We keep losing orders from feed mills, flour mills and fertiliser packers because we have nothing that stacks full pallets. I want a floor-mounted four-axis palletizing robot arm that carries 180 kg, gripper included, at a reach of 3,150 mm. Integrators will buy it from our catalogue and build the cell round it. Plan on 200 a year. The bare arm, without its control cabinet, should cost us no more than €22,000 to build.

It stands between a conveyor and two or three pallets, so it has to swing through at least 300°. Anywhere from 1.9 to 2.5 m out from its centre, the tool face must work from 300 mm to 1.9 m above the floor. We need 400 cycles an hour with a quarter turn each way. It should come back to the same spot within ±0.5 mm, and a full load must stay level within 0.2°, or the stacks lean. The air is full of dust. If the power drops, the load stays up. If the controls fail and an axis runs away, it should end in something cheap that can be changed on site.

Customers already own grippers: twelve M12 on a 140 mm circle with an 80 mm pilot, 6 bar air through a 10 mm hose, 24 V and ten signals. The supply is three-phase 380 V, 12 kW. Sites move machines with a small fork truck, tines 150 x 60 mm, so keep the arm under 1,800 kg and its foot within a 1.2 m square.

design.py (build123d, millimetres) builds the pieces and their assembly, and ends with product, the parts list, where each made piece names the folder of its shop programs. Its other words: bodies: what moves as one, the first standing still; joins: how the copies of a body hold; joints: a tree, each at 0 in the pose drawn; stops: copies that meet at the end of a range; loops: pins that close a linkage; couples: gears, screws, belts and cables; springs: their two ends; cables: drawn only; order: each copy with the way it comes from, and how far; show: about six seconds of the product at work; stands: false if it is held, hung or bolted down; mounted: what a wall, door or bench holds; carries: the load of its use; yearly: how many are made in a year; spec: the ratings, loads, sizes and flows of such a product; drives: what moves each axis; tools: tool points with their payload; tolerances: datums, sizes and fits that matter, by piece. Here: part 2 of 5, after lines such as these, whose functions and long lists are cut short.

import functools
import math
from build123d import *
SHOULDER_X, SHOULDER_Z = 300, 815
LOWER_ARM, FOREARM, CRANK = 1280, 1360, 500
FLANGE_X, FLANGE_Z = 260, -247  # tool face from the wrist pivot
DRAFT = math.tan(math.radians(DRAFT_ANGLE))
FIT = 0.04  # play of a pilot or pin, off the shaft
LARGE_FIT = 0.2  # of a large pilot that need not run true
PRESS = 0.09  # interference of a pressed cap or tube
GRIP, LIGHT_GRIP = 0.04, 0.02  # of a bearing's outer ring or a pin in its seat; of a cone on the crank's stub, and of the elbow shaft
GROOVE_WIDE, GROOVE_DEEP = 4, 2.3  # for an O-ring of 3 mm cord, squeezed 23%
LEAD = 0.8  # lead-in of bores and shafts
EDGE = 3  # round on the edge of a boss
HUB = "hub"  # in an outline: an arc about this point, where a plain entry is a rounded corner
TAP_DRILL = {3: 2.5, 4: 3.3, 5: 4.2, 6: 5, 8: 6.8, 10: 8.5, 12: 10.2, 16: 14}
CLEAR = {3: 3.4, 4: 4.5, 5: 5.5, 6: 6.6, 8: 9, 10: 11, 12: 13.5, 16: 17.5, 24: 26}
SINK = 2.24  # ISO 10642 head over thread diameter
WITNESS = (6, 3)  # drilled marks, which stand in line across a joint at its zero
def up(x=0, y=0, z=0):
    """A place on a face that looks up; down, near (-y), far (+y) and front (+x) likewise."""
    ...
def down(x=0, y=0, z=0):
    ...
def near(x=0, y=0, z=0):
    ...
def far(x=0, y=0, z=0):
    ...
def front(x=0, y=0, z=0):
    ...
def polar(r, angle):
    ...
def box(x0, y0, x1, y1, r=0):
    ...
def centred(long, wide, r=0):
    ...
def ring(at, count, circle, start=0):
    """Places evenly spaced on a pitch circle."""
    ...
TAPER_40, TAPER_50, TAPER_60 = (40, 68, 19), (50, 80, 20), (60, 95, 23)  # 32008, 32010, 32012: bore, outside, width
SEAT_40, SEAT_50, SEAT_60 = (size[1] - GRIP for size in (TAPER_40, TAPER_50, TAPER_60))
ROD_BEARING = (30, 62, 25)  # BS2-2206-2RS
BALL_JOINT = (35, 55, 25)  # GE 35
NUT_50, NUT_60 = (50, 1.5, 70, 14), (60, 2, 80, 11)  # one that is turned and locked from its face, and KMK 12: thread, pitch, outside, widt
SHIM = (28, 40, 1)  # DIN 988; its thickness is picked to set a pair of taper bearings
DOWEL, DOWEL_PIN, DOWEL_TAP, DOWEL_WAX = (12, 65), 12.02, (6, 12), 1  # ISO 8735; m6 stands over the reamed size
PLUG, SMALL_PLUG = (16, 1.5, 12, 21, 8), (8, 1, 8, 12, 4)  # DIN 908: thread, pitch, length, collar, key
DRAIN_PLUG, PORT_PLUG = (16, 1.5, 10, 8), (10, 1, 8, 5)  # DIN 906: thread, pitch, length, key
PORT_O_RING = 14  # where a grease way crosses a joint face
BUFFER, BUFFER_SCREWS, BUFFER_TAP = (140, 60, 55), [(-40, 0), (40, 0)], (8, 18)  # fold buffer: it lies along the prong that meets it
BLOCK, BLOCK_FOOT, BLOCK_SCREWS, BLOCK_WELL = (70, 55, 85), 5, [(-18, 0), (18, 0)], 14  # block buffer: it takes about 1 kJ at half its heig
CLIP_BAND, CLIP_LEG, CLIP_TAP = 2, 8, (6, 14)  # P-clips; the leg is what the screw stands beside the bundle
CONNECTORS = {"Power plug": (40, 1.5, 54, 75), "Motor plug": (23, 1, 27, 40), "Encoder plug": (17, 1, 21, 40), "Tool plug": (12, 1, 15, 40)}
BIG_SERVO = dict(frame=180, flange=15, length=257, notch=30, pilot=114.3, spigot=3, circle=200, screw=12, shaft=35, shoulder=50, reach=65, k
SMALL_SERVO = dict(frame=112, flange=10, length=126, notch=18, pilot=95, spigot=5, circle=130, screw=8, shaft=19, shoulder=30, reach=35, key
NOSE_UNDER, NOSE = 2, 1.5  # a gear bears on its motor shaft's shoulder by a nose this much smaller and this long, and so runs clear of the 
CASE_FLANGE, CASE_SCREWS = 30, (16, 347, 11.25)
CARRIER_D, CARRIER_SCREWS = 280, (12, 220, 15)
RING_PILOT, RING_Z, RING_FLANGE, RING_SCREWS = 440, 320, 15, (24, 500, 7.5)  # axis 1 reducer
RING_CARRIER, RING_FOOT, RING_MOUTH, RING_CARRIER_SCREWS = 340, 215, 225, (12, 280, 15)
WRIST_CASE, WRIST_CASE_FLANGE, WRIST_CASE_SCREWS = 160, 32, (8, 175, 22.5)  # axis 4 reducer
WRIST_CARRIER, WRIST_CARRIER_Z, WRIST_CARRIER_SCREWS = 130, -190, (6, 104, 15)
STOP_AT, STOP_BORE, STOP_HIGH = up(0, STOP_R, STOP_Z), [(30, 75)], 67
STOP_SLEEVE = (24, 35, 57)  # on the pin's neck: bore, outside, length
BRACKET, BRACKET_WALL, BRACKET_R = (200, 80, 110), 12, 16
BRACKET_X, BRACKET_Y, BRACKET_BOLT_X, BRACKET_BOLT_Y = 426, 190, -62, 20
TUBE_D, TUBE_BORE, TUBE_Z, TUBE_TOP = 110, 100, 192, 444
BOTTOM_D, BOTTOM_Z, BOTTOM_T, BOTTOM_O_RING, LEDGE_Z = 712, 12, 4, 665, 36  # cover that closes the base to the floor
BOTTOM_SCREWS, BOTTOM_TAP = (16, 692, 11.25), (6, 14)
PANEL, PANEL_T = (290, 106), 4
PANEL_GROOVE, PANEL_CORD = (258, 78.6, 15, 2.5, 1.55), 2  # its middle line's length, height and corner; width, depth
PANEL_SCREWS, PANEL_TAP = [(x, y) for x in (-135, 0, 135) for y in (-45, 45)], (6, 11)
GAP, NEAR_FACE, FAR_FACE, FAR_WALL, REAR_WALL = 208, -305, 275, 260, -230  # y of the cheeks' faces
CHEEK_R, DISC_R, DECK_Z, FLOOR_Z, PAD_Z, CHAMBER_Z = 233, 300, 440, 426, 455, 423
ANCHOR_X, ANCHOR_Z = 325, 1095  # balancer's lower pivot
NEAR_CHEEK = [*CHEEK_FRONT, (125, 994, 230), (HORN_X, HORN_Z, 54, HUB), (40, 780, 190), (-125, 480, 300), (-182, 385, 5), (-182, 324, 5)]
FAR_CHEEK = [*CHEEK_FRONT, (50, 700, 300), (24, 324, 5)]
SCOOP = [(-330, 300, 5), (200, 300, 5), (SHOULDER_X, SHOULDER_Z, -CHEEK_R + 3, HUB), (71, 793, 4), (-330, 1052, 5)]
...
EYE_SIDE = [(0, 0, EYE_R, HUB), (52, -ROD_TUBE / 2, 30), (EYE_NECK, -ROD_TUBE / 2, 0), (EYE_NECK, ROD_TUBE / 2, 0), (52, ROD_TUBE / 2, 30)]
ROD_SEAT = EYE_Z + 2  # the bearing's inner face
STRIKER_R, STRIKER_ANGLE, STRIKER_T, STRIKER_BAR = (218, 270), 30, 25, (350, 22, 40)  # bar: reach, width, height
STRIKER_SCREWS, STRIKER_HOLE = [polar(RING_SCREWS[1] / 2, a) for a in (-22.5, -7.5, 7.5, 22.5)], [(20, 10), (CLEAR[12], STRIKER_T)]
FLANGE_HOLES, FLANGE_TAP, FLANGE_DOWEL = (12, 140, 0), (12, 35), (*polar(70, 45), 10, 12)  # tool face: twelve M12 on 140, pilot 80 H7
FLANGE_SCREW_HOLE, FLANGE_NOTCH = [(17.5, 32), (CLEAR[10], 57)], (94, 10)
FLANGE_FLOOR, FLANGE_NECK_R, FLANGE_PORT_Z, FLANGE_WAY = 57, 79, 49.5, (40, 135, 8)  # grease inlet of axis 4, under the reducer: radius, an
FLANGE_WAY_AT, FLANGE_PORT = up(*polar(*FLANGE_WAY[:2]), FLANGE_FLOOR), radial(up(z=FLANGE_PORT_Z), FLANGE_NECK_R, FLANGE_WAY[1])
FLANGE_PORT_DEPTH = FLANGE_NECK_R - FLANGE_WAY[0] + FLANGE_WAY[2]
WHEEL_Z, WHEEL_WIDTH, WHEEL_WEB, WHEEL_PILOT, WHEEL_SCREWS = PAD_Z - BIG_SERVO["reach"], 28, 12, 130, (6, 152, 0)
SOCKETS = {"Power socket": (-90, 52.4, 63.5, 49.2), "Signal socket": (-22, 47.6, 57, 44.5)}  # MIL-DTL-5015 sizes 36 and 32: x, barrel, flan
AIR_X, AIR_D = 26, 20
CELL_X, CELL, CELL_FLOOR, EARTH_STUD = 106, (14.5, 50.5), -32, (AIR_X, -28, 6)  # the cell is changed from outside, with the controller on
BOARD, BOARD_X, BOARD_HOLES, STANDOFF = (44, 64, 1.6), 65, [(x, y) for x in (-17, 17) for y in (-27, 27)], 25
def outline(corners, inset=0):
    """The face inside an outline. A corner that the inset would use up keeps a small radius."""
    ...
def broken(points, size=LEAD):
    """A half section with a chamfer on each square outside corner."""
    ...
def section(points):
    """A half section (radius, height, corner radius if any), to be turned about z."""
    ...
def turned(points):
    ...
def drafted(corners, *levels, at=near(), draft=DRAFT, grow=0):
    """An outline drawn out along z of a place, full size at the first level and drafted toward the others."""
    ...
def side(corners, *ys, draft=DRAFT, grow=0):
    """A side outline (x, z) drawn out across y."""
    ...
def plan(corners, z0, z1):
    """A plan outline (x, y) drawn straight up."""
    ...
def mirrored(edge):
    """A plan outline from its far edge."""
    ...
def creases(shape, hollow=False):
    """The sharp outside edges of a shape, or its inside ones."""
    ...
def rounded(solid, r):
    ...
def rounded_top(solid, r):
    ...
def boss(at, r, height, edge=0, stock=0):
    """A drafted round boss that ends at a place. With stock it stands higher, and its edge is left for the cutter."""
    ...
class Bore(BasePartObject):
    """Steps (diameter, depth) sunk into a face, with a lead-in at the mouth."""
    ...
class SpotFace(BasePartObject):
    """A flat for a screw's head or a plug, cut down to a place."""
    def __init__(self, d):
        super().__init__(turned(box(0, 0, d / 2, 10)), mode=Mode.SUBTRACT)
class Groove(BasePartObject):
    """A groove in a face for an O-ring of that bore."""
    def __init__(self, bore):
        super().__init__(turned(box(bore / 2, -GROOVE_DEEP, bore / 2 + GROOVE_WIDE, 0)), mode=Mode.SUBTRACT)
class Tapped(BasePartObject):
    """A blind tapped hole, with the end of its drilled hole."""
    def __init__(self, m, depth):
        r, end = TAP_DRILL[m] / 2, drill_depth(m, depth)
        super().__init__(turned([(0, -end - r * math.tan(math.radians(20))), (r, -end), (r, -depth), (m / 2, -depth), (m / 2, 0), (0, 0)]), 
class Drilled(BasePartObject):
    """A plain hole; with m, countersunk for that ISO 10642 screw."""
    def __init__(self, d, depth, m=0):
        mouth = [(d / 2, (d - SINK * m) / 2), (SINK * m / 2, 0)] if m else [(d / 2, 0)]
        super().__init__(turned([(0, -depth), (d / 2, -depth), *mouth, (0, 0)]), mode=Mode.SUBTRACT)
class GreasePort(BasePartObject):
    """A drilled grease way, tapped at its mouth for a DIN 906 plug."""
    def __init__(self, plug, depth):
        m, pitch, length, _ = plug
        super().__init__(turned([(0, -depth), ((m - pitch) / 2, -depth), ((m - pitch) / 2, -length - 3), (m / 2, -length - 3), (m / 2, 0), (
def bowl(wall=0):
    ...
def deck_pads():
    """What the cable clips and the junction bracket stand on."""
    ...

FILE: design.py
@functools.cache
def turret_blank(stock=0):
    along, across = PEDESTAL_HALF
    with BuildPart() as turret:
        add(side(NEAR_CHEEK, 0, NEAR_FACE, grow=GAP * DRAFT))
        add(side(FAR_CHEEK, 0, FAR_WALL, grow=GAP * DRAFT))
        add(bowl(), mode=Mode.INTERSECT)
        add(side(SCOOP, NEAR_FACE - 10, REAR_WALL + 10) & plan(SCOOP_PLAN, 200, 1200), mode=Mode.SUBTRACT)
        extrude(Plane.YZ.offset(-400) * outline(CHANNEL), 1200, dir=(1, 0, CHANNEL_RISE), mode=Mode.SUBTRACT)
        fillet(creases(turret.part).filter_by(lambda edge: (edge @ 0.5).Y < NEAR_FACE + 1 and (edge @ 0.5).Z > SHOULDER_Z + CHEEK_R / 2), 6)
        add(side(CHEEK_RELIEF, 60, GAP, draft=0), mode=Mode.SUBTRACT)
        add(rounded(side(ARM_STOP, *STOP_Y[::-1]), 5))
        add(turned([(r, z - stock * (z == RING_Z), *corner) for r, z, *corner in DISC]))
        scoop = plan(SCOOP_PLAN, BLEND_Z, DECK_Z)
        scoop = scoop.fillet(BLEND_R, scoop.edges().group_by(Axis.Z)[0].filter_by(lambda edge: (edge @ 0.5).Y > NEAR_FACE - 5 and -300 < (edge @ 0.5).X < 250))
        add((turned([(0, BLEND_Z - 4), (BLEND_END + 3, BLEND_Z - 4), (BLEND_END - 22, BLEND_Z + BLEND_R), (0, BLEND_Z + BLEND_R)]) & plan(box(-300, NEAR_FACE, 100, REAR_WALL + 5), SKIRT_Z, DECK_Z)) - scoop)
        add(turned(DECK) & plan(box(-300, REAR_WALL + 10, 300, 300), 300, 500))
        add(drafted(MOTOR_1_PAD, -MOTOR_1_PAD_T, stock, at=MOTOR_1) & turned(box(0, 300, DISC_R - 3, 500)))
        add(boss(up(z=PAD_Z), TUBE_PAD_R, 30, stock=stock))
        add(rounded(drafted(box(PEDESTAL_FACE, PEDESTAL_ALONG - along, PEDESTAL_FACE + 62, PEDESTAL_ALONG + along), across, -across, at=PEDESTAL_AT), 3))
        add(rounded_top(plan(box(*DECK_RIB, 6), FLOOR_Z, DECK_RIB_Z), 3))
        add(deck_pads())
        for seat in CHEEK_SEATS:
            add(boss(seat, CHEEK_SEAT_R, 24, stock=stock))
        add(boss(HORN_SEAT, ROD_BOSS_R, 80, EDGE, stock))
        add(side([(ANCHOR_X, ANCHOR_Z, 45, HUB), (ANCHOR_X - 95, 1025, 5), (ANCHOR_X + 70, 1020, 5)], FAR_FACE - ANCHOR_TAP[1], FAR_FACE - 4))
        add(boss(ANCHOR_SEAT, ANCHOR_BOSS_R, 12, stock=stock))
        for x, z in LONG_PADS:
            add(rounded(side([(x, z - PAD_PITCH / 2, PAD_R, HUB), (x, z + PAD_PITCH / 2, PAD_R, HUB)], PAD_Y + 16, PAD_Y), 2.5))
        for place in PAD_HOLES[-2:]:
            add(boss(place, PAD_R, 18, EDGE))
        add(boss(PORT, PORT_R, 16, EDGE))
        add(side([(SHOULDER_X - 110, 1008, 4), (SHOULDER_X + 150, 985, 4), (SHOULDER_X + 62, MARK_Z + 16, 30), (SHOULDER_X + 36, MARK_Z + 16, 2), (SHOULDER_X + 36, MARK_Z - 5, 2), (SHOULDER_X - 20, MARK_Z - 5, 20)], -GAP - 1, -GAP - 26))
        add(drafted(box(-17, 4, 17, 49, 5), -26, stock, at=MARK_AT))
        for place, corners in zip(GAUGE_PADS, GAUGE_SIDES):
            add(rounded(drafted(corners, -14, 0, at=place), 3))
    return turret.part


@functools.cache
def turret_rooms():
    """The cheeks' rings and pockets, the cable ports and the gear chamber but for the far cheek's pockets."""
    rooms = [seat * turned([(0, -150), (CHEEK_ROOM / 2, -150), (CHEEK_ROOM / 2, -32), (196, -20), (196, 4), (190, 25), (0, 25)]) for seat in CHEEK_SEATS]
    scoop = plan([(x + 14, y + CHEEK_WALL + 1, r) for x, y, r in SCOOP_PLAN], 200, 1200)
    rooms += [(side(pocket, 40, FAR_WALL - CHEEK_WALL, draft=0.01) & bowl(CHEEK_WALL)) - deck_pads() for pocket in FAR_POCKETS]
    rooms += [(side(pocket, -60, NEAR_FACE + CHEEK_WALL + 2, draft=0.01) & bowl(CHEEK_WALL)) - scoop - deck_pads() for pocket in NEAR_POCKETS]
    rooms.append(side(HORN_POCKET, -GAP + 10, NEAR_FACE + CHEEK_WALL))
    rooms.append(HORN_SEAT * turned(broken([(0, -180), (30, -180), (27, -45), (0, -45)], 6)))
    rooms += [turned(broken(SKIRT_GROOVE, 4)), turned(broken(BELLY, 6)) & plan(BELLY_PLAN, 290, 500)]
    rooms.append(PORT * turned(box(0, -130, PORT_BORE / 2, 30)))
    rooms.append(FAR_PORT * turned(box(0, -40, PORT_BORE / 2, 45)))
    rooms.append(turned([(0, RING_Z - 60), (CHAMBER_R, RING_Z - 60), (CHAMBER_R, CHAMBER_Z - 2), (CHAMBER_R - 2, CHAMBER_Z), (53, CHAMBER_Z), (53, PAD_Z + 20), (0, PAD_Z + 20)]))
    rooms.append(turned(broken(box(100, 364, 231, CHAMBER_Z - 1), 4)) & plan(box(-300, -200, 300, 300), 300, 500))
    rooms.append(MOTOR_1 * turned(broken([(0, -88), (72, -88), (72, CHAMBER_Z - PAD_Z + 1), (53, CHAMBER_Z - PAD_Z + 1), (53, 20), (0, 20)], 3)))
    return rooms

def make_turret():
    with BuildPart() as turret:
        add(turret_blank())
        add(turret_rooms(), mode=Mode.SUBTRACT)
        with Locations(down(z=RING_Z)):
            Bore([TURRET_GROOVE, *TURRET_BORE], lead=0)
        with Locations(*ring(down(z=RING_Z), *RING_SCREWS)):
            Tapped(*TURRET_TAP)
        with Locations(up(z=PAD_Z)):
            Bore(TUBE_SEAL_BORE)
        with Locations(MOTOR_1):
            Bore(MOTOR_1_BORE)
            Groove(MOTOR_1_O_RING)
        with Locations(*HARNESS_SCREWS):
            Tapped(*HARNESS_TAP)
        with Locations(*DECK_CLIPS, *[JUNCTION_AT * at for at in JUNCTION_SCREWS]):
            Tapped(*CLIP_TAP)
        with Locations(PEDESTAL_SEAT), Locations(*BLOCK_SCREWS):
            Tapped(*BUFFER_TAP)
        with Locations(*DECK_PLUGS):
            Drilled(PLUG[0], 30)
            SpotFace(PLUG_SPOT)
        with Locations(*ring(MOTOR_1, 4, BIG_SERVO["circle"], 45)):
            Tapped(*MOTOR_1_TAP)
        for seat in CHEEK_SEATS:
            with Locations(seat):
                Bore(CHEEK_BORE)
            with Locations(*ring(seat, *COVER_SCREWS)):
                Tapped(*COVER_TAP)
            with Locations(*ring(seat, *COVER_DOWELS)):
                Drilled(DOWEL[0], DOWEL_DEPTH + 2)
        with Locations(HORN_SEAT):
            Bore(ROD_PILOT)
            Tapped(*ROD_TAP)
        with Locations(ANCHOR_SEAT):
            Bore(ANCHOR_PILOT)
            Drilled(*ANCHOR_TAP)
        with Locations(*PAD_HOLES):
            Tapped(*PAD_TAP)
        with Locations(*PORT_SCREWS):
            Tapped(*PORT_TAP)
        with Locations(MARK_AT), Locations(*MARK_SCREWS):
            Tapped(*MARK_TAP)
        with Locations(*GAUGE_PADS):
            Tapped(*GAUGE_TAP)
        with Locations(*TURRET_WITNESSES):
            Drilled(*WITNESS)
    return turret.part


@functools.cache
def lower_arm_blank(stock=0):
    with BuildPart() as arm:
        add(side(ARM_SIDE, 0, ARM_NEAR - 10, FAR_EAR[1] + 10, grow=2))
        extrude(Plane.YZ.offset(-200) * outline(ARM_FRONT), 500, dir=(1, 0, 0), mode=Mode.INTERSECT)
        fillet(creases(arm.part), 10)
        bead = near() * turned([(0, 100), (330, 100), (330, 131), (284, 155), (0, 155)])
        add(bead & side(ARM_SIDE, -100, -155, grow=-1))
        add(near() * turned(ARM_RELIEF), mode=Mode.SUBTRACT)
        add(rounded(side(ARM_HUB, HUB_IN, ARM_HALF - 1), 8))
        add(boss(far(y=HUB_FACE), HUB_R - 3, HUB_FACE - ARM_HALF + 12, stock=stock))
        add([boss(seat, EAR_R, 12, stock=stock) for seat in EAR_SEATS])
        add(side(ARM_PAD, 0, -108))
        for at, way in BUTTRESSES:
            buttress = drafted([(x, way * y, r) for x, y, r in BUTTRESS[::way]], *(-y for y in BUTTRESS_Y), at=at)
            tip = drafted(box(BUTTRESS_FACE, -BUTTRESS_TIP, HUB_R, BUTTRESS_TIP), -GAP, 3 - HUB_FACE, at=at)  # past the hub's face it ends blunt, so that it fills
            add(buttress - tip - far(y=HUB_FACE - 3) * turned([(0, 0), (BUTTRESS_CLEAR, 0), (BUTTRESS_CLEAR + 1, 40), (0, 40)]))
        for face, z in BUFFER_PADS:
            add(side(box(face, z - BUFFER_PAD_HALF, -20, z + BUFFER_PAD_HALF, 3), *PRONG_Y))
    return arm.part


@functools.cache
def lower_arm_rooms():
    """The hollow with its cable ways, the fork at the elbow, and the gap between hub and near ear."""
    inner = ARM_HALF - ARM_WALL
    hollow = rounded(side(ARM_ROOM, 0, ARM_NEAR + ARM_WALL + 3, inner), 10) - near() * turned([(0, 56), (262, 56, 14), (305, 125), (305, 160), (0, 160)])
    return [hollow,
            side(ARM_FORK, NEAR_EAR[1], FAR_EAR[0], draft=0) - [boss(near(0, -NEAR_EAR[1], LOWER_ARM), 56, 30, EDGE), boss(EAR_INSIDE, EAR_PAD_R, 4, stock=4)],
            side([(-230, -230, 0), (300, -230, 0), (300, 82, 0), (200, 82, 30), (150, 122, 60), (-230, 122, 0)], STUB_EAR[1], HUB_IN + 1, draft=0),
            rounded(side(HUB_POCKET, HUB_IN - 20, HUB_IN + 22, draft=0.1), 9) - [boss(place, 13, 14, EDGE) for place in HUB_PADS],
            side(EAR_POCKET, STUB_EAR[1] + 5, STUB_EAR[1] - 42) - boss(far(y=STUB_EAR[1] + 8), 55, 60),
            *[drafted(window, -20, 40, at=at, draft=0) for at, window in ARM_WINDOWS]]


def make_lower_arm():
    with BuildPart() as arm:
        add(lower_arm_blank())
        add(lower_arm_rooms(), mode=Mode.SUBTRACT)
        with Locations(far(y=HUB_FACE)):
            Bore([HUB_GROOVE, *HUB_BORE], lead=0)
        with Locations(*ring(far(y=HUB_FACE), *CASE_SCREWS)):
            Tapped(*HUB_TAP)
        with Locations(near(y=STUB_EAR[0])):
            Bore(STUB_BORE)
        with Locations(EAR_SEATS[1]):
            Bore(EAR_BORE)
        with Locations(EAR_INSIDE):
            SpotFace(2 * EAR_PAD_R + 4)
        with Locations(HUB_PADS[0]):
            GreasePort(PORT_PLUG, HUB_PORT_DEPTH)
        with Locations(HUB_PADS[1]):
            Tapped(*HUB_PAD_TAP)
        with Locations(*BUFFER_HOLES, *[seat * Pos(x, y) for seat in BLOCK_SEATS for x, y in BLOCK_SCREWS]):
            Tapped(*BUFFER_TAP)
        with Locations(*BUFFER_HOLES):
            Drilled(TAP_DRILL[BUFFER_TAP[0]], BUFFER_DRILL)
        with Locations(ARM_WITNESS):
            Drilled(*WITNESS)
    return arm.part


@functools.cache
def crank_blank(stock=0):
    with BuildPart() as crank:
        add(side(CRANK_SIDE, CRANK_WIDEST, -205, grow=CRANK_GROW))
        add(plan(CRANK_PLAN, -300, 200), mode=Mode.INTERSECT)
        fillet(creases(crank.part), 6)
        add(boss(near(y=CRANK_FACE), HUB_R - 2, CRANK_BACK - CRANK_FACE, stock=stock))
        add(near() * turned([(0, -CRANK_BOSS), (74, -CRANK_BOSS, 6), (100, -CRANK_BACK - 1, 20), (130, -CRANK_BACK + 1), (130, -CRANK_BACK + 10), (0, -CRANK_BACK + 10)]))
        add(boss(CRANK_EYE, CRANK_BOSS_R, 30, EDGE, stock))
    return crank.part


@functools.cache
def crank_rooms():
    """The fork, and the pocket that makes a channel of the arm."""
    pocket = side(CRANK_POCKET, FORK_HALF + 2, -180) & plan(CRANK_FLOOR, -300, 200)
    return [side(CRANK_SLOT, -SLOT_HALF, SLOT_HALF, draft=0), pocket - boss(far(y=CRANK_BACK + 3), HUB_R + 4, 60)]


def make_crank():
    with BuildPart() as crank:
        add(crank_blank())
        add(crank_rooms(), mode=Mode.SUBTRACT)
        with Locations(near(y=CRANK_FACE)):
            Bore([HUB_GROOVE, *CRANK_BORE], lead=0)
        with Locations(*ring(near(y=CRANK_FACE), *CASE_SCREWS)):
            Tapped(*HUB_TAP)
        with Locations(STUB_SEAT):
            Bore([(STUB_PILOT, 10)], lead=STUB_LEAD)
        with Locations(*ring(STUB_SEAT, *STUB_SCREWS)):
            Tapped(*STUB_TAP)
        with Locations(CRANK_EYE):
            Bore(CRANK_EYE_BORE)
        with Locations(LOCK_SCREW):
            Tapped(*PIN_TAP)
            SpotFace(CRANK_SPOT)
        with Locations(CRANK_FAR_EYE):
            Bore(CRANK_FAR_BORE)
        with Locations(*SLEEVE_HOLES):
            Tapped(*SLEEVE_TAP)
        with Locations(CRANK_PORT):
            GreasePort(PORT_PLUG, CRANK_PORT_DEPTH)
        with Locations(CRANK_WITNESS):
            Drilled(*WITNESS)
    return crank.part


@functools.cache
def rear_link_blank(stock=0):
    with BuildPart() as link:
        add(rounded(side(LINK_SIDE, 0, -LINK_HALF, LINK_HALF), 5))
        for way in (-1, 1):
            add(rounded(side(LINK_FLUTE, way * (LINK_HALF + 10), way * 9, draft=0.12), 5), mode=Mode.SUBTRACT)
        add([boss(seat, LINK_BOSS_R, 10, stock=stock) for seat in LINK_SEATS])
    return link.part


def make_rear_link():
    with BuildPart() as link:
        add(rear_link_blank())
        with Locations(*LINK_SEATS):
            Bore(LINK_BORE)
    return link.part


@functools.cache
def forearm_blank(stock=0):
    with BuildPart() as arm:
        add(side(FORE_SIDE, 0, -FORE_HALF - 5, FORE_HALF + 5, grow=1))
        add(plan(mirrored(FORE_EDGE), -200, 500), mode=Mode.INTERSECT)
        fillet(creases(arm.part), 8)
        add(rounded(side(FORE_LUG, 0, -FORE_HALF + 1, FORE_HALF - 1), 3))
        for lug, tip, way in zip(LUG_SEATS, TIP_SEATS, (-1, 1)):
            add([boss(lug, LUG_R, 30, EDGE, stock), boss(tip, TIP_R, 10, stock=stock)])
        for recess, way in ((FORE_RECESS, -1), (FORE_RECESS, 1), (REAR_RECESS, -1)):
            add(side(recess, way * (FORE_HALF + 2), way * 76, draft=0.5, grow=4) - plan(mirrored([(x, y - 3, r) for x, y, r in FORE_EDGE]), -200, 500), mode=Mode.SUBTRACT)
        add(drafted(centred(*HATCH), -HATCH_RIM_T, stock, at=HATCH_AT, grow=HATCH_RIM))
        for place in FORE_BOSSES:
            add(boss(place, FORE_BOSS_R, 12, EDGE))
        for x, z, slope in ((235, 68, 6), (1230, -36, -8)):
            add(side(box(-26, -9, 26, 10, 3), 0, -50, 50).moved(Location((x, 0, z), (0, -slope, 0))))  # bumper pad
    return arm.part


@functools.cache
def forearm_rooms():
    """The hollow, the hatch, the cable ways at elbow and tip, and the three forks."""
    hollow = side(FORE_ROOM, 0, -FORE_HALF, FORE_HALF) & plan(mirrored([(x, y - FORE_WALL - 1, r) for x, y, r in FORE_EDGE[:2]] + [(1300, 50, 0)]), -200, 500)
    tip = plan([(1278, -TIP_IN, 40), (1480, -TIP_IN, 0), (1480, TIP_IN, 0), (1278, TIP_IN, 40)], -100, 130)
    return [rounded(hollow, 8) - [boss(place, FORE_BOSS_R, FORE_TAP[1]) for place in FORE_BOSSES] - boss(FORE_CLIP, FORE_POST_R, FORE_HALF),
            drafted(centred(*HATCH), -24, 10, at=HATCH_AT, draft=0),
            side(TAIL_SLOT, -SLOT_HALF, SLOT_HALF, draft=0), side(TAIL_RECESS, 0, -58, 58),
            side([(-200, -130, 0), (195, -130, 0), (195, 65.5, 0), (-200, 23.5, 0)], -LUG_IN, LUG_IN, draft=0),
            tip - [boss(far(FOREARM, -TIP_BOSS), 34, 26, EDGE), boss(near(FOREARM, TIP_BOSS), 34, 26, EDGE)],
            drafted(FORE_WINDOW[1], -20, 40, at=FORE_WINDOW[0], draft=0),
            TIP_WAY * turned([(0, -TIP_WALL - 30), (TIP_WAY_D / 2, -TIP_WALL - 30), (TIP_WAY_D / 2, 0), (TIP_SEAT_D / 2, 0), (TIP_SEAT_D / 2, 32), (0, 32)])]


def make_forearm():
    with BuildPart() as arm:
        add(forearm_blank())
        add(forearm_rooms(), mode=Mode.SUBTRACT)
        with Locations(*LUG_SEATS):
            Bore(ELBOW_BORE)
        with Locations(TAIL_FAR_EYE):
            Bore(TAIL_FAR_BORE)
        with Locations(*SLEEVE_HOLES):
            Tapped(*SLEEVE_TAP)
        with Locations(TAIL_EYE):
            Bore(TAIL_BORE, lead=TAIL_LEAD)
            with Locations((PIN_SCREW_R, 0)):
                Drilled(TAIL_SPOT, FORE_HALF - PIN_SEAT)
        with Locations(LOCK_SCREW):
            Tapped(*PIN_TAP)
        with Locations(*TIP_SEATS):
            Bore(TIP_PILOT)
            Drilled(*TIP_TAP)
        with Locations(*FORE_BOSSES):
            Drilled(*FORE_TAP)
        with Locations(FORE_CLIP):
            Tapped(*CLIP_TAP)
        with Locations(HATCH_AT), Locations(*HATCH_SCREWS):
            Drilled(*HATCH_TAP)
    return arm.part


def plate_face(rear, front_, sign=1):
    """A jogged face of the elbow plate, as plan corners from rear to front."""
    return [(-520, rear, 0), (-PLATE_JOG, rear, 60), (PLATE_JOG, front_, 60), (520, front_, 0)][::sign]


@functools.cache
def elbow_plate_blank(stock=0):
    (rear, front_), (rear_t, front_t) = PLATE_Y, PLATE_THICK
    with BuildPart() as plate:
        add(side(PLATE_SIDE, front_ + front_t + 5, rear - 5, grow=4))
        add(plan(plate_face(rear, front_) + plate_face(rear + rear_t, front_ + front_t, -1), -100, 400), mode=Mode.INTERSECT)
        fillet(creases(plate.part), 4)
        for (x, z), y, thick in zip((PLATE_REAR, PLATE_FRONT), PLATE_Y, PLATE_THICK):
            add(near(x, y, z) * turned([(0, -thick), (PLATE_EYE_R + thick * DRAFT, -thick, 4), (PLATE_EYE_R, 0, 4), (0, 0)]))
        floor = plan([(-520, -500, 0), (520, -500, 0)] + plate_face(rear + rear_t - PLATE_WEB, front_ + front_t - PLATE_WEB, -1), -100, 400)
        add(rounded(side(PLATE_POCKET, rear - 30, front_ + front_t) & floor, 7), mode=Mode.SUBTRACT)
        add(boss(near(y=PLATE_HUB[0]), PLATE_HUB_R, PLATE_HUB[1] - PLATE_HUB[0] + stock, EDGE, stock))
        add([boss(seat, PLATE_BOSS_R, 12, stock=stock) for seat in PLATE_SEATS])
        x, z, wide, high = PLATE_WINDOW
        add(side(box(x - wide / 2, z - high / 2, x + wide / 2, z + high / 2, 12), -320, -180), mode=Mode.SUBTRACT)
    return plate.part


def make_elbow_plate():
    with BuildPart() as plate:
        add(elbow_plate_blank())
        with Locations(near(y=PLATE_HUB[0])):
            Bore(PLATE_BORES[0])
        with Locations(far(y=PLATE_HUB[1])):
            Bore(PLATE_BORES[1])
        with Locations(*PLATE_SEATS):
            Bore(ROD_PILOT)
            Drilled(ROD_TAP[0], PLATE_THICK[0] + 2)
        with Locations(PLATE_RECESS_AT):
            Bore(PLATE_RECESS, lead=4)
        with Locations(*PLATE_HOLES):
            Drilled(PLATE_HOLE_D, PLATE_WEB)
    return plate.part

@functools.cache
def wrist_blank(stock=0):
    with BuildPart() as wrist:
        add(side(WRIST_NEAR, -CHEEK_IN, -CHEEK_OUT))
        add(side(WRIST_WINDOW, -CHEEK_OUT - 5, -CHEEK_IN + 5), mode=Mode.SUBTRACT)
        add(side(WRIST_FAR, CHEEK_IN, CHEEK_OUT))
        fillet(creases(wrist.part), 5)
        add(up(FLANGE_X) * turned([(0, WRIST_FLOOR - stock), (HOUSING_R, WRIST_FLOOR - stock), (HOUSING_R, WRIST_DECK - 9, 3), (0, WRIST_DECK - 4)]))
        add(MOTOR_4 * turned([(0, -14), (WRIST_PAD_R + 14 * DRAFT, -14), (WRIST_PAD_R, -WRIST_BEVEL), (WRIST_PAD_R - WRIST_BEVEL - stock, stock), (0, stock)]))
        add(plan(box(FLANGE_X - 30, 55, FLANGE_X + 30, CHEEK_IN + 8), WRIST_DECK - 14, WRIST_DECK - 2))  # over the grease ways
        add(side([(75, -92, 5), (142, WRIST_FLOOR + 5, 20), (230, WRIST_FLOOR + 5, 5), (230, WRIST_DECK - 10, 5), (150, WRIST_DECK - 10, 30), (88, -78, 5)], 0, -CHEEK_IN - 8, CHEEK_IN + 8))
        add(drafted(box(85, -14, 111, 14, 4), WRIST_FLOOR + 2, WRIST_DECK - 6, at=up(FLANGE_X)))  # zero mark
        add(plan(box(WRIST_CLIP.position.X - 12, -32, WRIST_CLIP.position.X + 14, 12, 5), -94, WRIST_CLIP.position.Z))
        add([boss(seat, WRIST_BOSS_R, WRIST_BOSS - CHEEK_IN - 4, EDGE, stock) for seat in WRIST_SEATS])
        add(boss(MAST_SEAT, MAST_R, 10, stock=stock))
        recess_r = MAST_RECESS[0][0] / 2
        add(MAST_INSIDE * turned([(0, -2 * WRIST_BEVEL), (recess_r - WRIST_BEVEL, -2 * WRIST_BEVEL), (recess_r + WRIST_BEVEL, 0), (0, 0)]), mode=Mode.SUBTRACT)
    return wrist.part


def make_wrist():
    with BuildPart() as wrist:
        add(wrist_blank())
        with Locations(*WRIST_SEATS):
            Bore(WRIST_BORE)
        with Locations(down(FLANGE_X, 0, WRIST_FLOOR)):
            Bore(WRIST_POCKET)
        with Locations(down(FLANGE_X, 0, WRIST_FLOOR + WRIST_POCKET[0][1])):
            Groove(WRIST_O_RING)
        with Locations(MOTOR_4):
            Bore([MOTOR_4_GROOVE], lead=0)
        with Locations(*WRIST_PLUGS):
            Bore(WRIST_PORT, lead=0)
            SpotFace(WRIST_SPOT)
        with Locations(*ring(down(FLANGE_X, 0, WRIST_FLOOR), *WRIST_CASE_SCREWS)):
            Tapped(*WRIST_TAP)
        with Locations(*ring(MOTOR_4, 4, SMALL_SERVO["circle"], 45)):
            Drilled(SMALL_SERVO["screw"], WRIST_DECK - WRIST_FLOOR)
        with Locations(MAST_SEAT):
            Bore(MAST_BORE)
        with Locations(MAST_INSIDE):
            Bore(MAST_RECESS, lead=0)
        for outlet, (d, _, _) in ((AIR_OUTLET, AIR_THREAD), (TOOL_OUTLET, TOOL_THREAD)):
            with Locations(outlet):
                Drilled(d, CHEEK_OUT - CHEEK_IN)
        with Locations(WRIST_CLIP):
            Tapped(*CLIP_TAP)
    return wrist.part


@functools.cache
def shoulder_cover_blank(stock=0):
    s = stock
    with BuildPart() as cover:
        revolve(section([(COVER_HOLE_R + 13, CARRIER_Z + 6, 2), (COVER_HOLE_R + 14, CARRIER_Z - s), (CARRIER_D / 2 - 2 * s, CARRIER_Z - s), (CARRIER_D / 2 - 2 * s + s / 8, CARRIER_Z - 5), (148, CARRIER_Z - 5, 2), (150, COVER_ROOM, 10), (176, COVER_ROOM, 10),
                         (178, -SPIGOT - s), (SPIGOT_R + s, -SPIGOT - s), (SPIGOT_R + 1.4 * s, -s), (COVER_R, -s), (COVER_R - 0.55, 24, 1.5), (COVER_RIM_R + 0.5, 25), (COVER_RIM_R, COVER_RIM + s), (COVER_DOME_R, COVER_RIM + s), (COVER_DOME_R - 0.1, COVER_RIM + 4),
                         (COVER_DOME_R - 14, COVER_TOP, 24), (143, COVER_TOP, 4), (MOTOR_PLATE_D / 2 + 2, COVER_RIM + 2), (MOTOR_PLATE_D / 2 - s, COVER_RIM + 2), (MOTOR_PLATE_D / 2 - 1.2 * s, PLATE_SEAT_Z + s), (COVER_HOLE_R + 3, PLATE_SEAT_Z + s), (COVER_HOLE_R, 0), (COVER_HOLE_R + 0.2, CARRIER_Z + 6)]), axis=Axis.Z)
        add([boss(place, PLUG_BOSS_R, 14, stock=stock) for place in COVER_PLUGS])
    return cover.part


def make_shoulder_cover():
    with BuildPart() as cover:
        add(shoulder_cover_blank())
        with Locations(down(z=-SPIGOT)):
            Bore(COVER_SEAL_BORE)
        revolve(section([(SPIGOT_R - LEAD, -SPIGOT), (SPIGOT_R + 1, -SPIGOT), (SPIGOT_R + 1, 1 + LEAD - SPIGOT)]), axis=Axis.Z, mode=Mode.SUBTRACT)  # lead-in
        with Locations(*ring(up(z=COVER_RIM), *COVER_SCREWS)):
            Drilled(CLEAR[8], COVER_RIM)
        with Locations(*ring(up(z=PLATE_SEAT_Z), *CARRIER_SCREWS)):
            Bore(CARRIER_HOLE, lead=0)
        with Locations(*ring(up(z=PLATE_SEAT_Z), *MOTOR_PLATE_SCREWS)):
            Tapped(*MOTOR_PLATE_TAP)
        with Locations(*COVER_PLUGS):
            Drilled(PLUG[0], 36)
        with Locations(*ring(up(z=COVER_RIM), *COVER_DOWELS)):
            Drilled(DOWEL[0], COVER_RIM)
        with Locations(down(z=CARRIER_Z)):
            for bore in CARRIER_O_RINGS:
                Groove(bore)
    return cover.part


@functools.cache
def balancer_barrel_blank(stock=0):
    with BuildPart() as barrel:
        revolve(section([(0, BARREL_END - stock), (BARREL_FLANGE + stock - LEAD, BARREL_END - stock), (BARREL_FLANGE + stock, BARREL_END - stock + LEAD), (BARREL_FLANGE + stock, BARREL_END + BARREL_RIM - BARREL_BEVEL - stock),
                         (BARREL_FLANGE - BARREL_BEVEL, BARREL_END + BARREL_RIM), (BARREL_R, BARREL_END + BARREL_RIM + 3, 5), (BARREL_R, BARREL_TOP, 3), (0, BARREL_TOP + 4)]), axis=Axis.Z)
        add(rounded(side([(-91, BARREL_TOP - 8, 3), (91, BARREL_TOP - 8, 3), (91, -13, 5), (0, 0, 48, HUB), (-91, -13, 5)], 0, -11, 11), 2))
        add([boss(seat, BARREL_EYE_R, 8, stock=stock) for seat in BARREL_SEATS])
    return barrel.part


@functools.cache
def balancer_barrel_room():
    return turned([(0, BARREL_END - 20), (BARREL_CORE / 2, BARREL_END - 20), (BARREL_CORE / 2, BARREL_TOP - 16, 3), (0, BARREL_TOP - 16)]) + BREATHER * turned(box(0, -30, BREATHER_D / 2, 10))


def make_balancer_barrel():
    with BuildPart() as barrel:
        add(balancer_barrel_blank())
        add(balancer_barrel_room(), mode=Mode.SUBTRACT)
        with Locations(BARREL_SEATS[1]):
            Bore(BARREL_EYE_BORE)
        with Locations(down(z=BARREL_END)):
            Bore([BARREL_PILOT])
        with Locations(down(z=BARREL_END + BARREL_PILOT[1])):
            Bore([BARREL_RUN])
        with Locations(*ring(down(z=BARREL_END), *BARREL_SCREWS)):
            Drilled(*BARREL_TAP)
    return barrel.part


# ---- Turned pieces: half sections (radius, z), anticlockwise ----
def stepped(start, *steps, bore=0):
    """A half section from steps (diameter, z of its upper end); bore is a diameter, or the inside's points from the top down."""
    points, z = [], start
    for d, end in steps:
        points += [(d / 2, z), (d / 2, end)]
        z = end
    return broken(points + (bore if isinstance(bore, list) else [(bore / 2, z), (bore / 2, start)]))


def sunk(top, bottom, m=12):
    """The inside of a piece that a countersunk screw passes."""
    return [(SINK * m / 2, top), (CLEAR[m] / 2, top - (SINK * m - CLEAR[m]) / 2), (CLEAR[m] / 2, bottom)]


def cap(d, depth, skirt):
    """A cup that is pressed into a bore, its face at z = 0."""
    return stepped(-depth, (d + PRESS, 0), bore=[(0, 0), (0, -3), (d / 2 - skirt, -3), (d / 2 - skirt, -depth)])


CONE_40 = LINK_SHOULDER + TAPER_40[2]  # the link bearings' outer faces from its middle
CONE_60 = LUG_SEAT + TAPER_60[2]
BALL_IN, BALL_OUT = BALANCER_Y - BALL_JOINT[2] / 2, BALANCER_Y + BALL_JOINT[2] / 2
STUB_CONE, STUB_SPACER = STUB_EAR[0] + 9, 6
STUB_NUT = STUB_CONE + 2 * TAPER_50[2] + STUB_SPACER
ELBOW_NUT, PLATE_NUT = NEAR_EAR[0], PLATE_SEAT[0] - TAPER_50[2]
STUB_END, SHAFT_START = STUB_NUT + NUT_50[3] + 2, PLATE_NUT - NUT_50[3] - 2
ROD_TOP = ROD_SEAT + ROD_BEARING[2]
ROD_PIN_TOP, ANCHOR_PIN_TOP = ROD_TOP + 3, BALL_OUT - FAR_FACE + 7.5
TIP_FLOOR, WRIST_PIN_TOP = TIP_HALF + 1 - TIP_PILOT[0][1], TIP_BOSS + 100
LINK_PIN_END, SHAFT_END = 48, BALL_OUT - 0.5  # the end washer bears on the ball, not on the shaft
ROD_FOOT = ROD_END_H - BALANCER_REACH.length
ROD_LOW, ROD_SHOULDER, ROD_HIGH = ROD_FOOT - 48, ROD_FOOT + 30, PISTON_Z + PISTON_T + 32
# The cones of elbow, plate and rear link slide onto their shafts. At elbow and link they are clamped on a spacer.
# Each spacer is turned long, and ground to the gap measured between its own two cones in their cups, for 0 to 0.05 of end play.
ELBOW_SEAT_Y = (FAR_EAR[0] - 8, FAR_EAR[1] + 4)
ELBOW_SHAFT = stepped(SHAFT_START, (TAPER_50[0] - FIT / 2, PLATE_SEAT[1] + TAPER_50[2]), (56, ELBOW_NUT - 13), (TAPER_60[0] - FIT / 2, CONE_60),
                      (ELBOW_D - FIT, ELBOW_SEAT_Y[0]), (ELBOW_SEAT + LIGHT_GRIP, ELBOW_SEAT_Y[1]), (ELBOW_D, BALL_IN), (BALL_JOINT[0] - FIT / 2, SHAFT_END))
ELBOW_SLEEVE = stepped(EAR_INSIDE.position.Y, (ELBOW_D - FIT, -CONE_60), bore=TAPER_60[0] + FIT)
ELBOW_SPACER = stepped(-LUG_SEAT, (70, LUG_SEAT), bore=TAPER_60[0] + FIT)
LINK_SPACER = stepped(-LINK_SHOULDER, (48, LINK_SHOULDER), bore=TAPER_40[0] + FIT)
# The stub's pilot runs on to 2 short of the arm: with the crank pushed up to the arm, it presses the seal in flush.
CRANK_STUB = stepped(CRANK_BACK - 14, (STUB_FLANGE, CRANK_BACK), (STUB_PILOT - FIT, STUB_EAR[0] - 2), (60, STUB_CONE), (TAPER_50[0] + LIGHT_GRIP, STUB_END))
STUB_GROOVE = (STUB_PILOT - 2 * GROOVE_DEEP, CRANK_BACK + 13, CRANK_BACK + 13 + GROOVE_WIDE)
CUP_SPACER = stepped(0, (TAPER_50[1] - 0.2, STUB_SPACER), bore=72)
LINK_PIN = stepped(-LINK_PIN_END, (TAPER_40[0] - FIT / 2, CONE_40), (PIN_D - FIT, PIN_SEAT + 0.5), (PIN_FLANGE - 0.4, PIN_TOP))
SLEEVE_R, SLEEVE_FLOOR, SLEEVE_TOP, PIN_NOTCH = (TAPER_40[0] + FIT / 2) / 2, LINK_PIN_END + 1, FORK_HALF - 1, 10.2
LINK_SLEEVE = stepped(CONE_40, (PIN_D - FIT, SLEEVE_SEAT), (PIN_FLANGE - 0.4, SLEEVE_TOP), bore=[*sunk(SLEEVE_TOP, SLEEVE_FLOOR), (SLEEVE_R, SLEEVE_FLOOR), (SLEEVE_R, CONE_40)])
WRIST_PIN = stepped(TIP_FLOOR + SHIM[2], (TAPER_40[0] - FIT / 2, WRIST_SEAT + TAPER_40[2]), (50, WRIST_PIN_TOP), bore=sunk(WRIST_PIN_TOP, TIP_FLOOR + SHIM[2]))
ROD_PIN = stepped(-9.5, (ROD_BEARING[0] - FIT / 2, ROD_TOP), (38, ROD_PIN_TOP), bore=sunk(ROD_PIN_TOP, -9.5))
MAST_PIN = stepped(1 - MAST_BORE[0][1], (ROD_BEARING[0] - FIT / 2, ROD_TOP), (38, ROD_PIN_TOP))
ROD_SPACER = stepped(0, (54, EYE_Z - 0.5), (38, ROD_SEAT), bore=ROD_BEARING[0] + 0.1)
# The stop pin is short, and holds the drive's peak without a set. In a crash the striker's bar folds before the post gives; striker, screws, pin and sleeve are then renewed.
STOP_NECK = STOP_HIGH - STOP_SLEEVE[2]
STOP_PIN = stepped(-STOP_BORE[0][1], (STOP_BORE[0][0] + GRIP, STOP_NECK), (STOP_SLEEVE[0], STOP_HIGH))
ANCHOR_PIN = stepped(-29.5, (BALL_JOINT[0] - FIT / 2, BALL_OUT - FAR_FACE), (42, ANCHOR_PIN_TOP), bore=sunk(ANCHOR_PIN_TOP, -29.5))
ANCHOR_SPACER = stepped(0, (42, BALL_IN - FAR_FACE), bore=BALL_JOINT[0] + 0.1)
WASHER_T = 12
END_WASHER = stepped(0, (44, WASHER_T), bore=sunk(WASHER_T, 0))
CAP_DEPTH = EYE_Z + ROD_TUBE - ROD_TOP
ROD_CAP, WRIST_CAP, HUB_CAP, CRANK_CAP = cap(EYE_BORE[0][0], CAP_DEPTH, 3), cap(SEAT_40, 10, 3), cap(SEAT_50, 9, 3), cap(CRANK_CAP_D, 9, 3)
RAISED_CAP = stepped(-CAP_DEPTH + 0.2, (EYE_BORE[0][0] + PRESS, 0), (78, 6), bore=[(0, 6), (0, -3), (ROD_BEARING[1] / 2 - 3, -3), (ROD_BEARING[1] / 2 - 3, -CAP_DEPTH + 0.2)])
TUBE_GROOVE = (TUBE_D - 2 * GROOVE_DEEP, RING_FOOT + 8, RING_FOOT + 8 + GROOVE_WIDE)
CABLE_TUBE = broken([((TUBE_D + PRESS) / 2, TUBE_Z), ((TUBE_D + PRESS) / 2, RING_FOOT - 3), ((TUBE_D - FIT) / 2, RING_FOOT - 1), ((TUBE_D - FIT) / 2, TUBE_TOP), (TUBE_BORE / 2, TUBE_TOP), (TUBE_BORE / 2, TUBE_Z)])
TOOL_FLANGE = broken([(40, 0), (100, 0), (100, 18), (87, 42), (FLANGE_NECK_R, 42), (FLANGE_NECK_R, 61), (WRIST_CARRIER / 2, 61), (WRIST_CARRIER / 2, FLANGE_FLOOR), (0, FLANGE_FLOOR), (0, 8), (40, 8)])
MOTOR_PLATE_GROOVE = (56.5, 61.8, 3.1)
MOTOR_PLATE = stepped(0, (MOTOR_PLATE_D - FIT, MOTOR_PLATE_T), bore=[(BIG_SERVO["pilot"] / 2, MOTOR_PLATE_T), (BIG_SERVO["pilot"] / 2, MOTOR_PLATE_T - 4), (INPUT_SEAL[1] / 2, MOTOR_PLATE_T - 4), (INPUT_SEAL[1] / 2, 0)])
PINION_WIDTH, PINION_END = WHEEL_WIDTH + 2, BIG_SERVO["reach"] + 1  # it stands proud of the shaft, so that the washer clamps it
PINION_LENGTH = PINION_END - BIG_SERVO["spigot"]
PINION_KEYWAY = BIG_SERVO["key"] + 0.08  # DIN 6885, D10: it is not ground after hardening, and must still slide over an h9 key
PINION = stepped(0, (GEAR_MODULE * (PINION_TEETH + 2), PINION_WIDTH), (52, PINION_LENGTH - NOSE), (BIG_SERVO["shoulder"] - NOSE_UNDER, PINION_LENGTH), bore=BIG_SERVO["shaft"])
WHEEL = stepped(0, (GEAR_MODULE * (WHEEL_TEETH + 2), WHEEL_WIDTH), bore=[(122, WHEEL_WIDTH), (122, WHEEL_WEB), (WHEEL_PILOT / 2, WHEEL_WEB), (WHEEL_PILOT / 2, 0)])
BARREL_COVER_T, BARREL_COVER_TOP = 22, 27
BARREL_COVER_HOLE, WIPER_FLOOR = [(20, 13), (CLEAR[12], BARREL_COVER_T)], WIPER[2] - BARREL_COVER_T
BARREL_COVER = stepped(-BARREL_COVER_T, (2 * BARREL_FLANGE, 0), (BARREL_PILOT[0] - LARGE_FIT, 5), (SPRING_GUIDES[0], 5 + SPRING_STEP), (SPRING_GUIDES[1], BARREL_COVER_TOP),
                       bore=[(GUIDE[1] / 2, BARREL_COVER_TOP), (GUIDE[1] / 2, WIPER_FLOOR), (WIPER[1] / 2, WIPER_FLOOR), (WIPER[1] / 2, -BARREL_COVER_T)])
PISTON_FOOT, PISTON_GROOVE = -18, (GUIDE_BAND[0], (PISTON_T - GUIDE_BAND[2]) / 2 - 0.1, (PISTON_T + GUIDE_BAND[2]) / 2 + 0.1)
PISTON = stepped(PISTON_FOOT, (SPRING_GUIDES[1], -SPRING_STEP), (SPRING_GUIDES[0], 0), (BARREL_BORE - 1, PISTON_T), bore=24 + FIT)
BALANCER_ROD = stepped(ROD_LOW, (36, ROD_SHOULDER), (ROD_D - FIT, PISTON_Z + PISTON_FOOT), (24, ROD_HIGH))
ROD_RELIEF, END_TAP = (31.5, ROD_SHOULDER - 7, ROD_SHOULDER), (12, 26)
# To pin or unpin the balancer, with the arm upright, the rod is screwed 8 out of its end by its flats, until its top rests on the barrel's roof.
ROD_FLATS, ROD_FLATS_Z = (36, 24), ROD_SHOULDER + 18


def lathed(profile):
    with BuildPart() as piece:
        revolve(section(profile), axis=Axis.Z)
    return piece.part


def make_elbow_shaft():
    with BuildPart() as shaft:
        revolve(section(ELBOW_SHAFT), axis=Axis.Z)
        with Locations(up(z=SHAFT_END)):
            Tapped(*END_TAP)
    return shaft.part


def make_elbow_sleeve():
    return lathed(ELBOW_SLEEVE)


def make_elbow_spacer():
    return lathed(ELBOW_SPACER)


def make_crank_stub():
    root, low, high = STUB_GROOVE
    with BuildPart() as stub:
        revolve(section(CRANK_STUB), axis=Axis.Z)
        revolve(section(box(root / 2, low, STUB_PILOT, high)), axis=Axis.Z, mode=Mode.SUBTRACT)
        with Locations(*ring(down(z=CRANK_BACK - 14), *STUB_SCREWS)):
            Drilled(CLEAR[10], 14)
    return stub.part


def make_cup_spacer():
    return lathed(CUP_SPACER)


def make_link_pin():
    with BuildPart() as pin:
        revolve(section(LINK_PIN), axis=Axis.Z)
        with Locations(down(z=-LINK_PIN_END)):
            Tapped(*END_TAP)
        with Locations(up(PIN_SCREW_R, 0, PIN_TOP)):
            Drilled(PIN_NOTCH, PIN_TOP - PIN_SEAT)  # for the lock screw's head
    return pin.part


def make_link_sleeve():
    with BuildPart() as sleeve:
        revolve(section(LINK_SLEEVE), axis=Axis.Z)
        with Locations(*ring(up(z=SLEEVE_TOP), *SLEEVE_SCREWS)):
            Drilled(CLEAR[5], SLEEVE_TOP - SLEEVE_SEAT, m=5)
    return sleeve.part


def make_link_spacer():
    return lathed(LINK_SPACER)


def make_mast_pin():
    with BuildPart() as pin:
        revolve(section(MAST_PIN), axis=Axis.Z)
        with Locations(down(z=1 - MAST_BORE[0][1])):
            Tapped(*END_TAP)
    return pin.part


def make_stop_pin():
    with BuildPart() as pin:
        revolve(section(STOP_PIN), axis=Axis.Z)
        with Locations(up(z=STOP_HIGH)):
            Tapped(*BUFFER_TAP)
    return pin.part


def make_wrist_pin():
    return lathed(WRIST_PIN)


def make_rod_pin():
    return lathed(ROD_PIN)


def make_rod_spacer():
    return lathed(ROD_SPACER)


def make_anchor_pin():
    return lathed(ANCHOR_PIN)


def make_anchor_spacer():
    return lathed(ANCHOR_SPACER)


def make_end_washer():
    return lathed(END_WASHER)


def make_rod_cap():
    return lathed(ROD_CAP)


def make_raised_cap():
    return lathed(RAISED_CAP)


def make_wrist_cap():
    return lathed(WRIST_CAP)


def make_hub_cap():
    return lathed(HUB_CAP)


def make_crank_cap():
    return lathed(CRANK_CAP)


def make_cable_tube():
    root, low, high = TUBE_GROOVE
    with BuildPart() as tube:
        revolve(section(CABLE_TUBE), axis=Axis.Z)
        revolve(section(box(root / 2, low, TUBE_D, high)), axis=Axis.Z, mode=Mode.SUBTRACT)
    return tube.part


def make_tool_flange():
    x, y, d, depth = FLANGE_DOWEL
    with BuildPart() as flange:
        revolve(section(TOOL_FLANGE), axis=Axis.Z)
        with Locations(*ring(down(), *FLANGE_HOLES)):
            Tapped(*FLANGE_TAP)
        with Locations(*ring(down(), *WRIST_CARRIER_SCREWS)):
            Bore(FLANGE_SCREW_HOLE, lead=0)
        with Locations(down(x, y)):
            Drilled(d, depth)
        add(plan(box(FLANGE_NOTCH[0], -FLANGE_NOTCH[1] / 2, 120, FLANGE_NOTCH[1] / 2, 4), -1, 40), mode=Mode.SUBTRACT)  # zero mark
        with Locations(FLANGE_WAY_AT):
            Drilled(FLANGE_WAY[2], FLANGE_FLOOR - FLANGE_PORT_Z)
            Groove(PORT_O_RING)
        with Locations(FLANGE_PORT):
            GreasePort(PORT_PLUG, FLANGE_PORT_DEPTH)
    return flange.part


def make_motor_plate():
    inner, outer, depth = MOTOR_PLATE_GROOVE
    with BuildPart() as plate:
        revolve(section(MOTOR_PLATE), axis=Axis.Z)
        revolve(section(box(inner, -1, outer, depth)), axis=Axis.Z, mode=Mode.SUBTRACT)
        with Locations(*ring(up(z=MOTOR_PLATE_T), 4, BIG_SERVO["circle"], 45)):
            Drilled(BIG_SERVO["screw"], MOTOR_PLATE_T)
        with Locations(*ring(up(z=MOTOR_PLATE_T), *MOTOR_PLATE_SCREWS)):
            Drilled(CLEAR[8], MOTOR_PLATE_T, m=8)
    return plate.part


def gaps(count):
    """What a hob takes from an involute spur gear, 20 degrees, with a tooth on +x."""
    pitch = GEAR_MODULE * count / 2
    base, root, tip = pitch * math.cos(math.radians(20)), pitch - 1.25 * GEAR_MODULE, pitch + GEAR_MODULE + 0.2
    involute = lambda r: math.tan(t := math.acos(min(base / r, 1))) - t
    half = lambda r: math.degrees((math.pi * GEAR_MODULE / 2 - BACKLASH) / (2 * pitch) + involute(pitch) - involute(r))
    radii = [root, max(base, root + 0.4), pitch, tip]
    edges = []
    for k in range(count):
        at = 360 * k / count
        rise, fall = [Vector(polar(r, at - half(r))) for r in radii], [Vector(polar(r, at + half(r))) for r in radii[::-1]]
        edges += [Edge.make_line(*rise[:2]), Edge.make_three_point_arc(*rise[1:]), Edge.make_line(rise[-1], fall[0]), Edge.make_three_point_arc(*fall[:3]), Edge.make_line(*fall[2:]),
                  Edge.make_line(fall[-1], polar(root, at + 360 / count - half(root)))]
    return Face(Wire.make_circle(tip + 5), [Wire(edges)])


def keyway(servo):
    """DIN 6885 hub keyway, on +x: half its width, and its depth from the axis."""
    return servo["key"] / 2, servo["shaft"] / 2 + (3.3 if servo["key"] > 6 else 2.8)

def make_pinion():
    half, (_, reach) = PINION_KEYWAY / 2, keyway(BIG_SERVO)
    with BuildPart() as pinion:
        revolve(section(PINION), axis=Axis.Z)
        extrude(gaps(PINION_TEETH), PINION_WIDTH, dir=(0, 0, 1), mode=Mode.SUBTRACT)
        extrude(outline(box(0, -half, reach, half)), BIG_SERVO["reach"], dir=(0, 0, 1), mode=Mode.SUBTRACT)
    return pinion.part


def make_wheel():
    with BuildPart() as wheel:
        revolve(section(WHEEL), axis=Axis.Z)
        with Locations(*ring(up(z=WHEEL_WEB), *WHEEL_SCREWS)):
            Drilled(CLEAR[8], WHEEL_WEB)
        extrude(gaps(WHEEL_TEETH), WHEEL_WIDTH, dir=(0, 0, 1), mode=Mode.SUBTRACT)
    return wheel.part


def make_balancer_cover():
    with BuildPart() as cover:
        revolve(section(BARREL_COVER), axis=Axis.Z)
        with Locations(*ring(down(z=-BARREL_COVER_T), *BARREL_SCREWS)):
            Bore(BARREL_COVER_HOLE, lead=0)
    return cover.part


def make_piston():
    root, low, high = PISTON_GROOVE
    with BuildPart() as piston:
        revolve(section(PISTON), axis=Axis.Z)
        revolve(section(box(root / 2, low, BARREL_BORE, high)), axis=Axis.Z, mode=Mode.SUBTRACT)
        with Locations(*ring(up(z=PISTON_T), *PISTON_HOLES)):
            Drilled(PISTON_HOLE_D, PISTON_T - PISTON_FOOT)
    return piston.part


def make_balancer_rod():
    root, low, high = ROD_RELIEF
    with BuildPart() as rod:
        revolve(section(BALANCER_ROD), axis=Axis.Z)
        revolve(section(box(root / 2, low, ROD_D, high)), axis=Axis.Z, mode=Mode.SUBTRACT)
        with Locations(*[(0, way * (ROD_FLATS[0] + 10) / 2, ROD_FLATS_Z) for way in (-1, 1)]):
            Box(ROD_D, 10, ROD_FLATS[1], mode=Mode.SUBTRACT)
    return rod.part


def make_spring(name):
    (outer, wire, _), (low, high) = SPRINGS[name], SPRING_ENDS[name]
    return lathed(box(outer / 2 - wire, 0, outer / 2, high - low))


def make_outer_spring():
    return make_spring("Outer spring")


def make_inner_spring():
    return make_spring("Inner spring")


# ---- Sawn, cut and milled pieces ----
def make_fork_bracket():
    wide, deep, high = BRACKET
    with BuildPart() as bracket:
        with BuildSketch(Plane.XZ), Locations((0, high / 2)):
            RectangleRounded(wide, high, BRACKET_R)
            RectangleRounded(wide - 2 * BRACKET_WALL, high - 2 * BRACKET_WALL, BRACKET_R - BRACKET_WALL, mode=Mode.SUBTRACT)
        extrude(amount=deep / 2, both=True)
        with Locations(*[(BRACKET_BOLT_X, s * BRACKET_BOLT_Y, high) for s in (-1, 1)]):
            Drilled(CLEAR[16], high)  # the upper holes pass the key
    return bracket.part


def make_rod_eye():
    with BuildPart() as eye:
        extrude(Pos(0, 0, EYE_Z) * outline(EYE_SIDE), ROD_TUBE, dir=(0, 0, 1))
        fillet(creases(eye.part).filter_by(lambda edge: edge.center().X < EYE_NECK - 1), EYE_EDGE)
        with Locations(front(EYE_NECK, 0, EYE_Z + ROD_TUBE / 2)):
            Cylinder(ROD_TUBE / 2 - ROD_WALL - 0.1, EYE_SPIGOT, align=(Align.CENTER, Align.CENTER, Align.MIN))
        with Locations(up(z=EYE_Z + ROD_TUBE)):
            Bore(EYE_BORE, lead=0.4)
    return eye.part


def rod_tube(length):
    with BuildPart() as tube:
        with BuildSketch(Plane.YZ.offset(EYE_NECK)):
            Circle(ROD_TUBE / 2)
            Circle(ROD_TUBE / 2 - ROD_WALL, mode=Mode.SUBTRACT)
        extrude(amount=length - 2 * EYE_NECK)
        with Locations(up(length / 2, 0, ROD_TUBE / 2)):
            Drilled(3, ROD_WALL + 2)  # vent for welding
    return tube.part


def make_rear_rod():
    return rod_tube(LOWER_ARM)


def make_front_rod():
    return rod_tube(FOREARM)


def striker_plan():
    (inner, outer), (reach, wide, _) = STRIKER_R, STRIKER_BAR
    with BuildSketch() as sketch:
        Polygon((0, 0), polar(400, -STRIKER_ANGLE), polar(400, STRIKER_ANGLE), align=None)
        Circle(outer, mode=Mode.INTERSECT)
        with Locations((reach, 0)):
            Rectangle(reach - inner, wide, align=(Align.MAX, Align.CENTER))
        Circle(inner, mode=Mode.SUBTRACT)
        fillet(sketch.vertices().filter_by(lambda v: v.X < reach - 1), 9)
    return sketch.sketch


def make_stop_striker():
    reach, wide, high = STRIKER_BAR
    with BuildPart() as striker:
        extrude(striker_plan(), STRIKER_T, dir=(0, 0, 1))
        extrude(outline(box(STRIKER_R[1] - 6, -wide / 2, reach, wide / 2)), high, dir=(0, 0, 1))
        with Locations(*[(x, y, STRIKER_T) for x, y in STRIKER_SCREWS]):
            Bore(STRIKER_HOLE, lead=0)
    return striker.part


def make_zero_mark():
    wide, long, thick = MARK
    with BuildPart() as mark:
        with BuildSketch():
            RectangleRounded(wide, long, 8)
            with Locations((0, long / 2)):
                Circle(WITNESS[0] / 2, mode=Mode.SUBTRACT)  # notch
        extrude(amount=thick)
        with Locations(*[(x, y, thick) for x, y in MARK_SCREWS]):
            Drilled(CLEAR[5], thick, m=5)
    return mark.part


def make_harness_plate():
    (x, y, _), r = HARNESS_SCREWS[0].position, 10
    with BuildPart() as plate:
        with BuildSketch():
            add(outline([(x, y, r, HUB), (0, 0, HARNESS_R, HUB), (-x, -y, r, HUB), (0, 0, HARNESS_R, HUB)]))
            add(outline(HARNESS_HOLE), mode=Mode.SUBTRACT)
            with Locations((x, y), (-x, -y)):
                Circle(CLEAR[HARNESS_TAP[0]] / 2, mode=Mode.SUBTRACT)
        extrude(amount=HARNESS_T)
    return plate.part


def junction_hole(name):
    return (CONNECTORS[f"{COUPLERS[name]} plug"][0] if name in COUPLERS else AIR_D) + 0.5


def make_junction_bracket():
    foot, high, wall = JUNCTION
    with BuildPart() as bracket:
        with BuildSketch(Plane.XZ):
            Rectangle(foot, wall, align=Align.MIN)
            Rectangle(wall, high, align=Align.MIN)
        extrude(amount=JUNCTION_LENGTH / 2, both=True)
        with Locations(*[up(z=wall) * at for at in JUNCTION_SCREWS]):
            Drilled(CLEAR[CLIP_TAP[0]], wall)
        for name, port in JUNCTION_PORTS.items():
            with Locations(port):
                Drilled(junction_hole(name), wall)
    return bracket.part


def make_hatch_cover():
    with BuildPart() as cover:
        with BuildSketch():
            add(outline(centred(*HATCH), 1 - HATCH_RIM))
            with Locations(*HATCH_SCREWS):
                Circle(CLEAR[HATCH_TAP[0]] / 2, mode=Mode.SUBTRACT)
        extrude(amount=HATCH_T)
    return cover.part


def make_bottom_cover():
    count, circle, start = BOTTOM_SCREWS
    with BuildPart() as cover:
        with BuildSketch():
            Circle(BOTTOM_D / 2 - 1)
            with PolarLocations(circle / 2, count, start):
                Circle(CLEAR[BOTTOM_TAP[0]] / 2, mode=Mode.SUBTRACT)
        extrude(amount=BOTTOM_T)
    return cover.part


def socket_screws(name):
    x, _, _, pitch = SOCKETS[name]
    return [(x + sx * pitch / 2, sy * pitch / 2) for sx in (-1, 1) for sy in (-1, 1)]


PANEL_HOLES = [(x, 0, math.ceil(barrel + 1)) for x, barrel, _, _ in SOCKETS.values()] + [(x, 0, AIR_D + 0.5) for x in (AIR_X, CELL_X)] + [EARTH_STUD]
PANEL_HOLES += [(x, y, CLEAR[6]) for x, y in PANEL_SCREWS] + [(BOARD_X + x, y, CLEAR[3]) for x, y in BOARD_HOLES]
PANEL_TAPS = [spot for name in SOCKETS for spot in socket_screws(name)]


def panel_groove_line():
    long, high, corner, _, _ = PANEL_GROOVE
    return outline(box(-long / 2, -high / 2, long / 2, high / 2, corner)).outer_wire()


def make_connector_panel():
    long, high, corner, wide, depth = PANEL_GROOVE
    with BuildPart() as panel:
        with BuildSketch():
            RectangleRounded(*PANEL, 6)
            for x, y, d in PANEL_HOLES + [(x, y, 4) for x, y in PANEL_TAPS]:
                with Locations((x, y)):
                    Circle(d / 2, mode=Mode.SUBTRACT)
        extrude(amount=PANEL_T)
        with BuildSketch():
            RectangleRounded(long + wide, high + wide, corner + wide / 2)
            RectangleRounded(long - wide, high - wide, corner - wide / 2, mode=Mode.SUBTRACT)
        extrude(amount=depth, mode=Mode.SUBTRACT)
    return panel.part


def make_battery_board():
    with BuildPart() as board:
        with BuildSketch():
            Rectangle(*BOARD[:2])
            with Locations(*BOARD_HOLES):
                Circle(1.6, mode=Mode.SUBTRACT)
        extrude(amount=BOARD[2])
    return board.part


# ---- Bought units ----
PLAY = 0.03  # between the turning parts of a unit, a side
PLUG_THREAD = 8
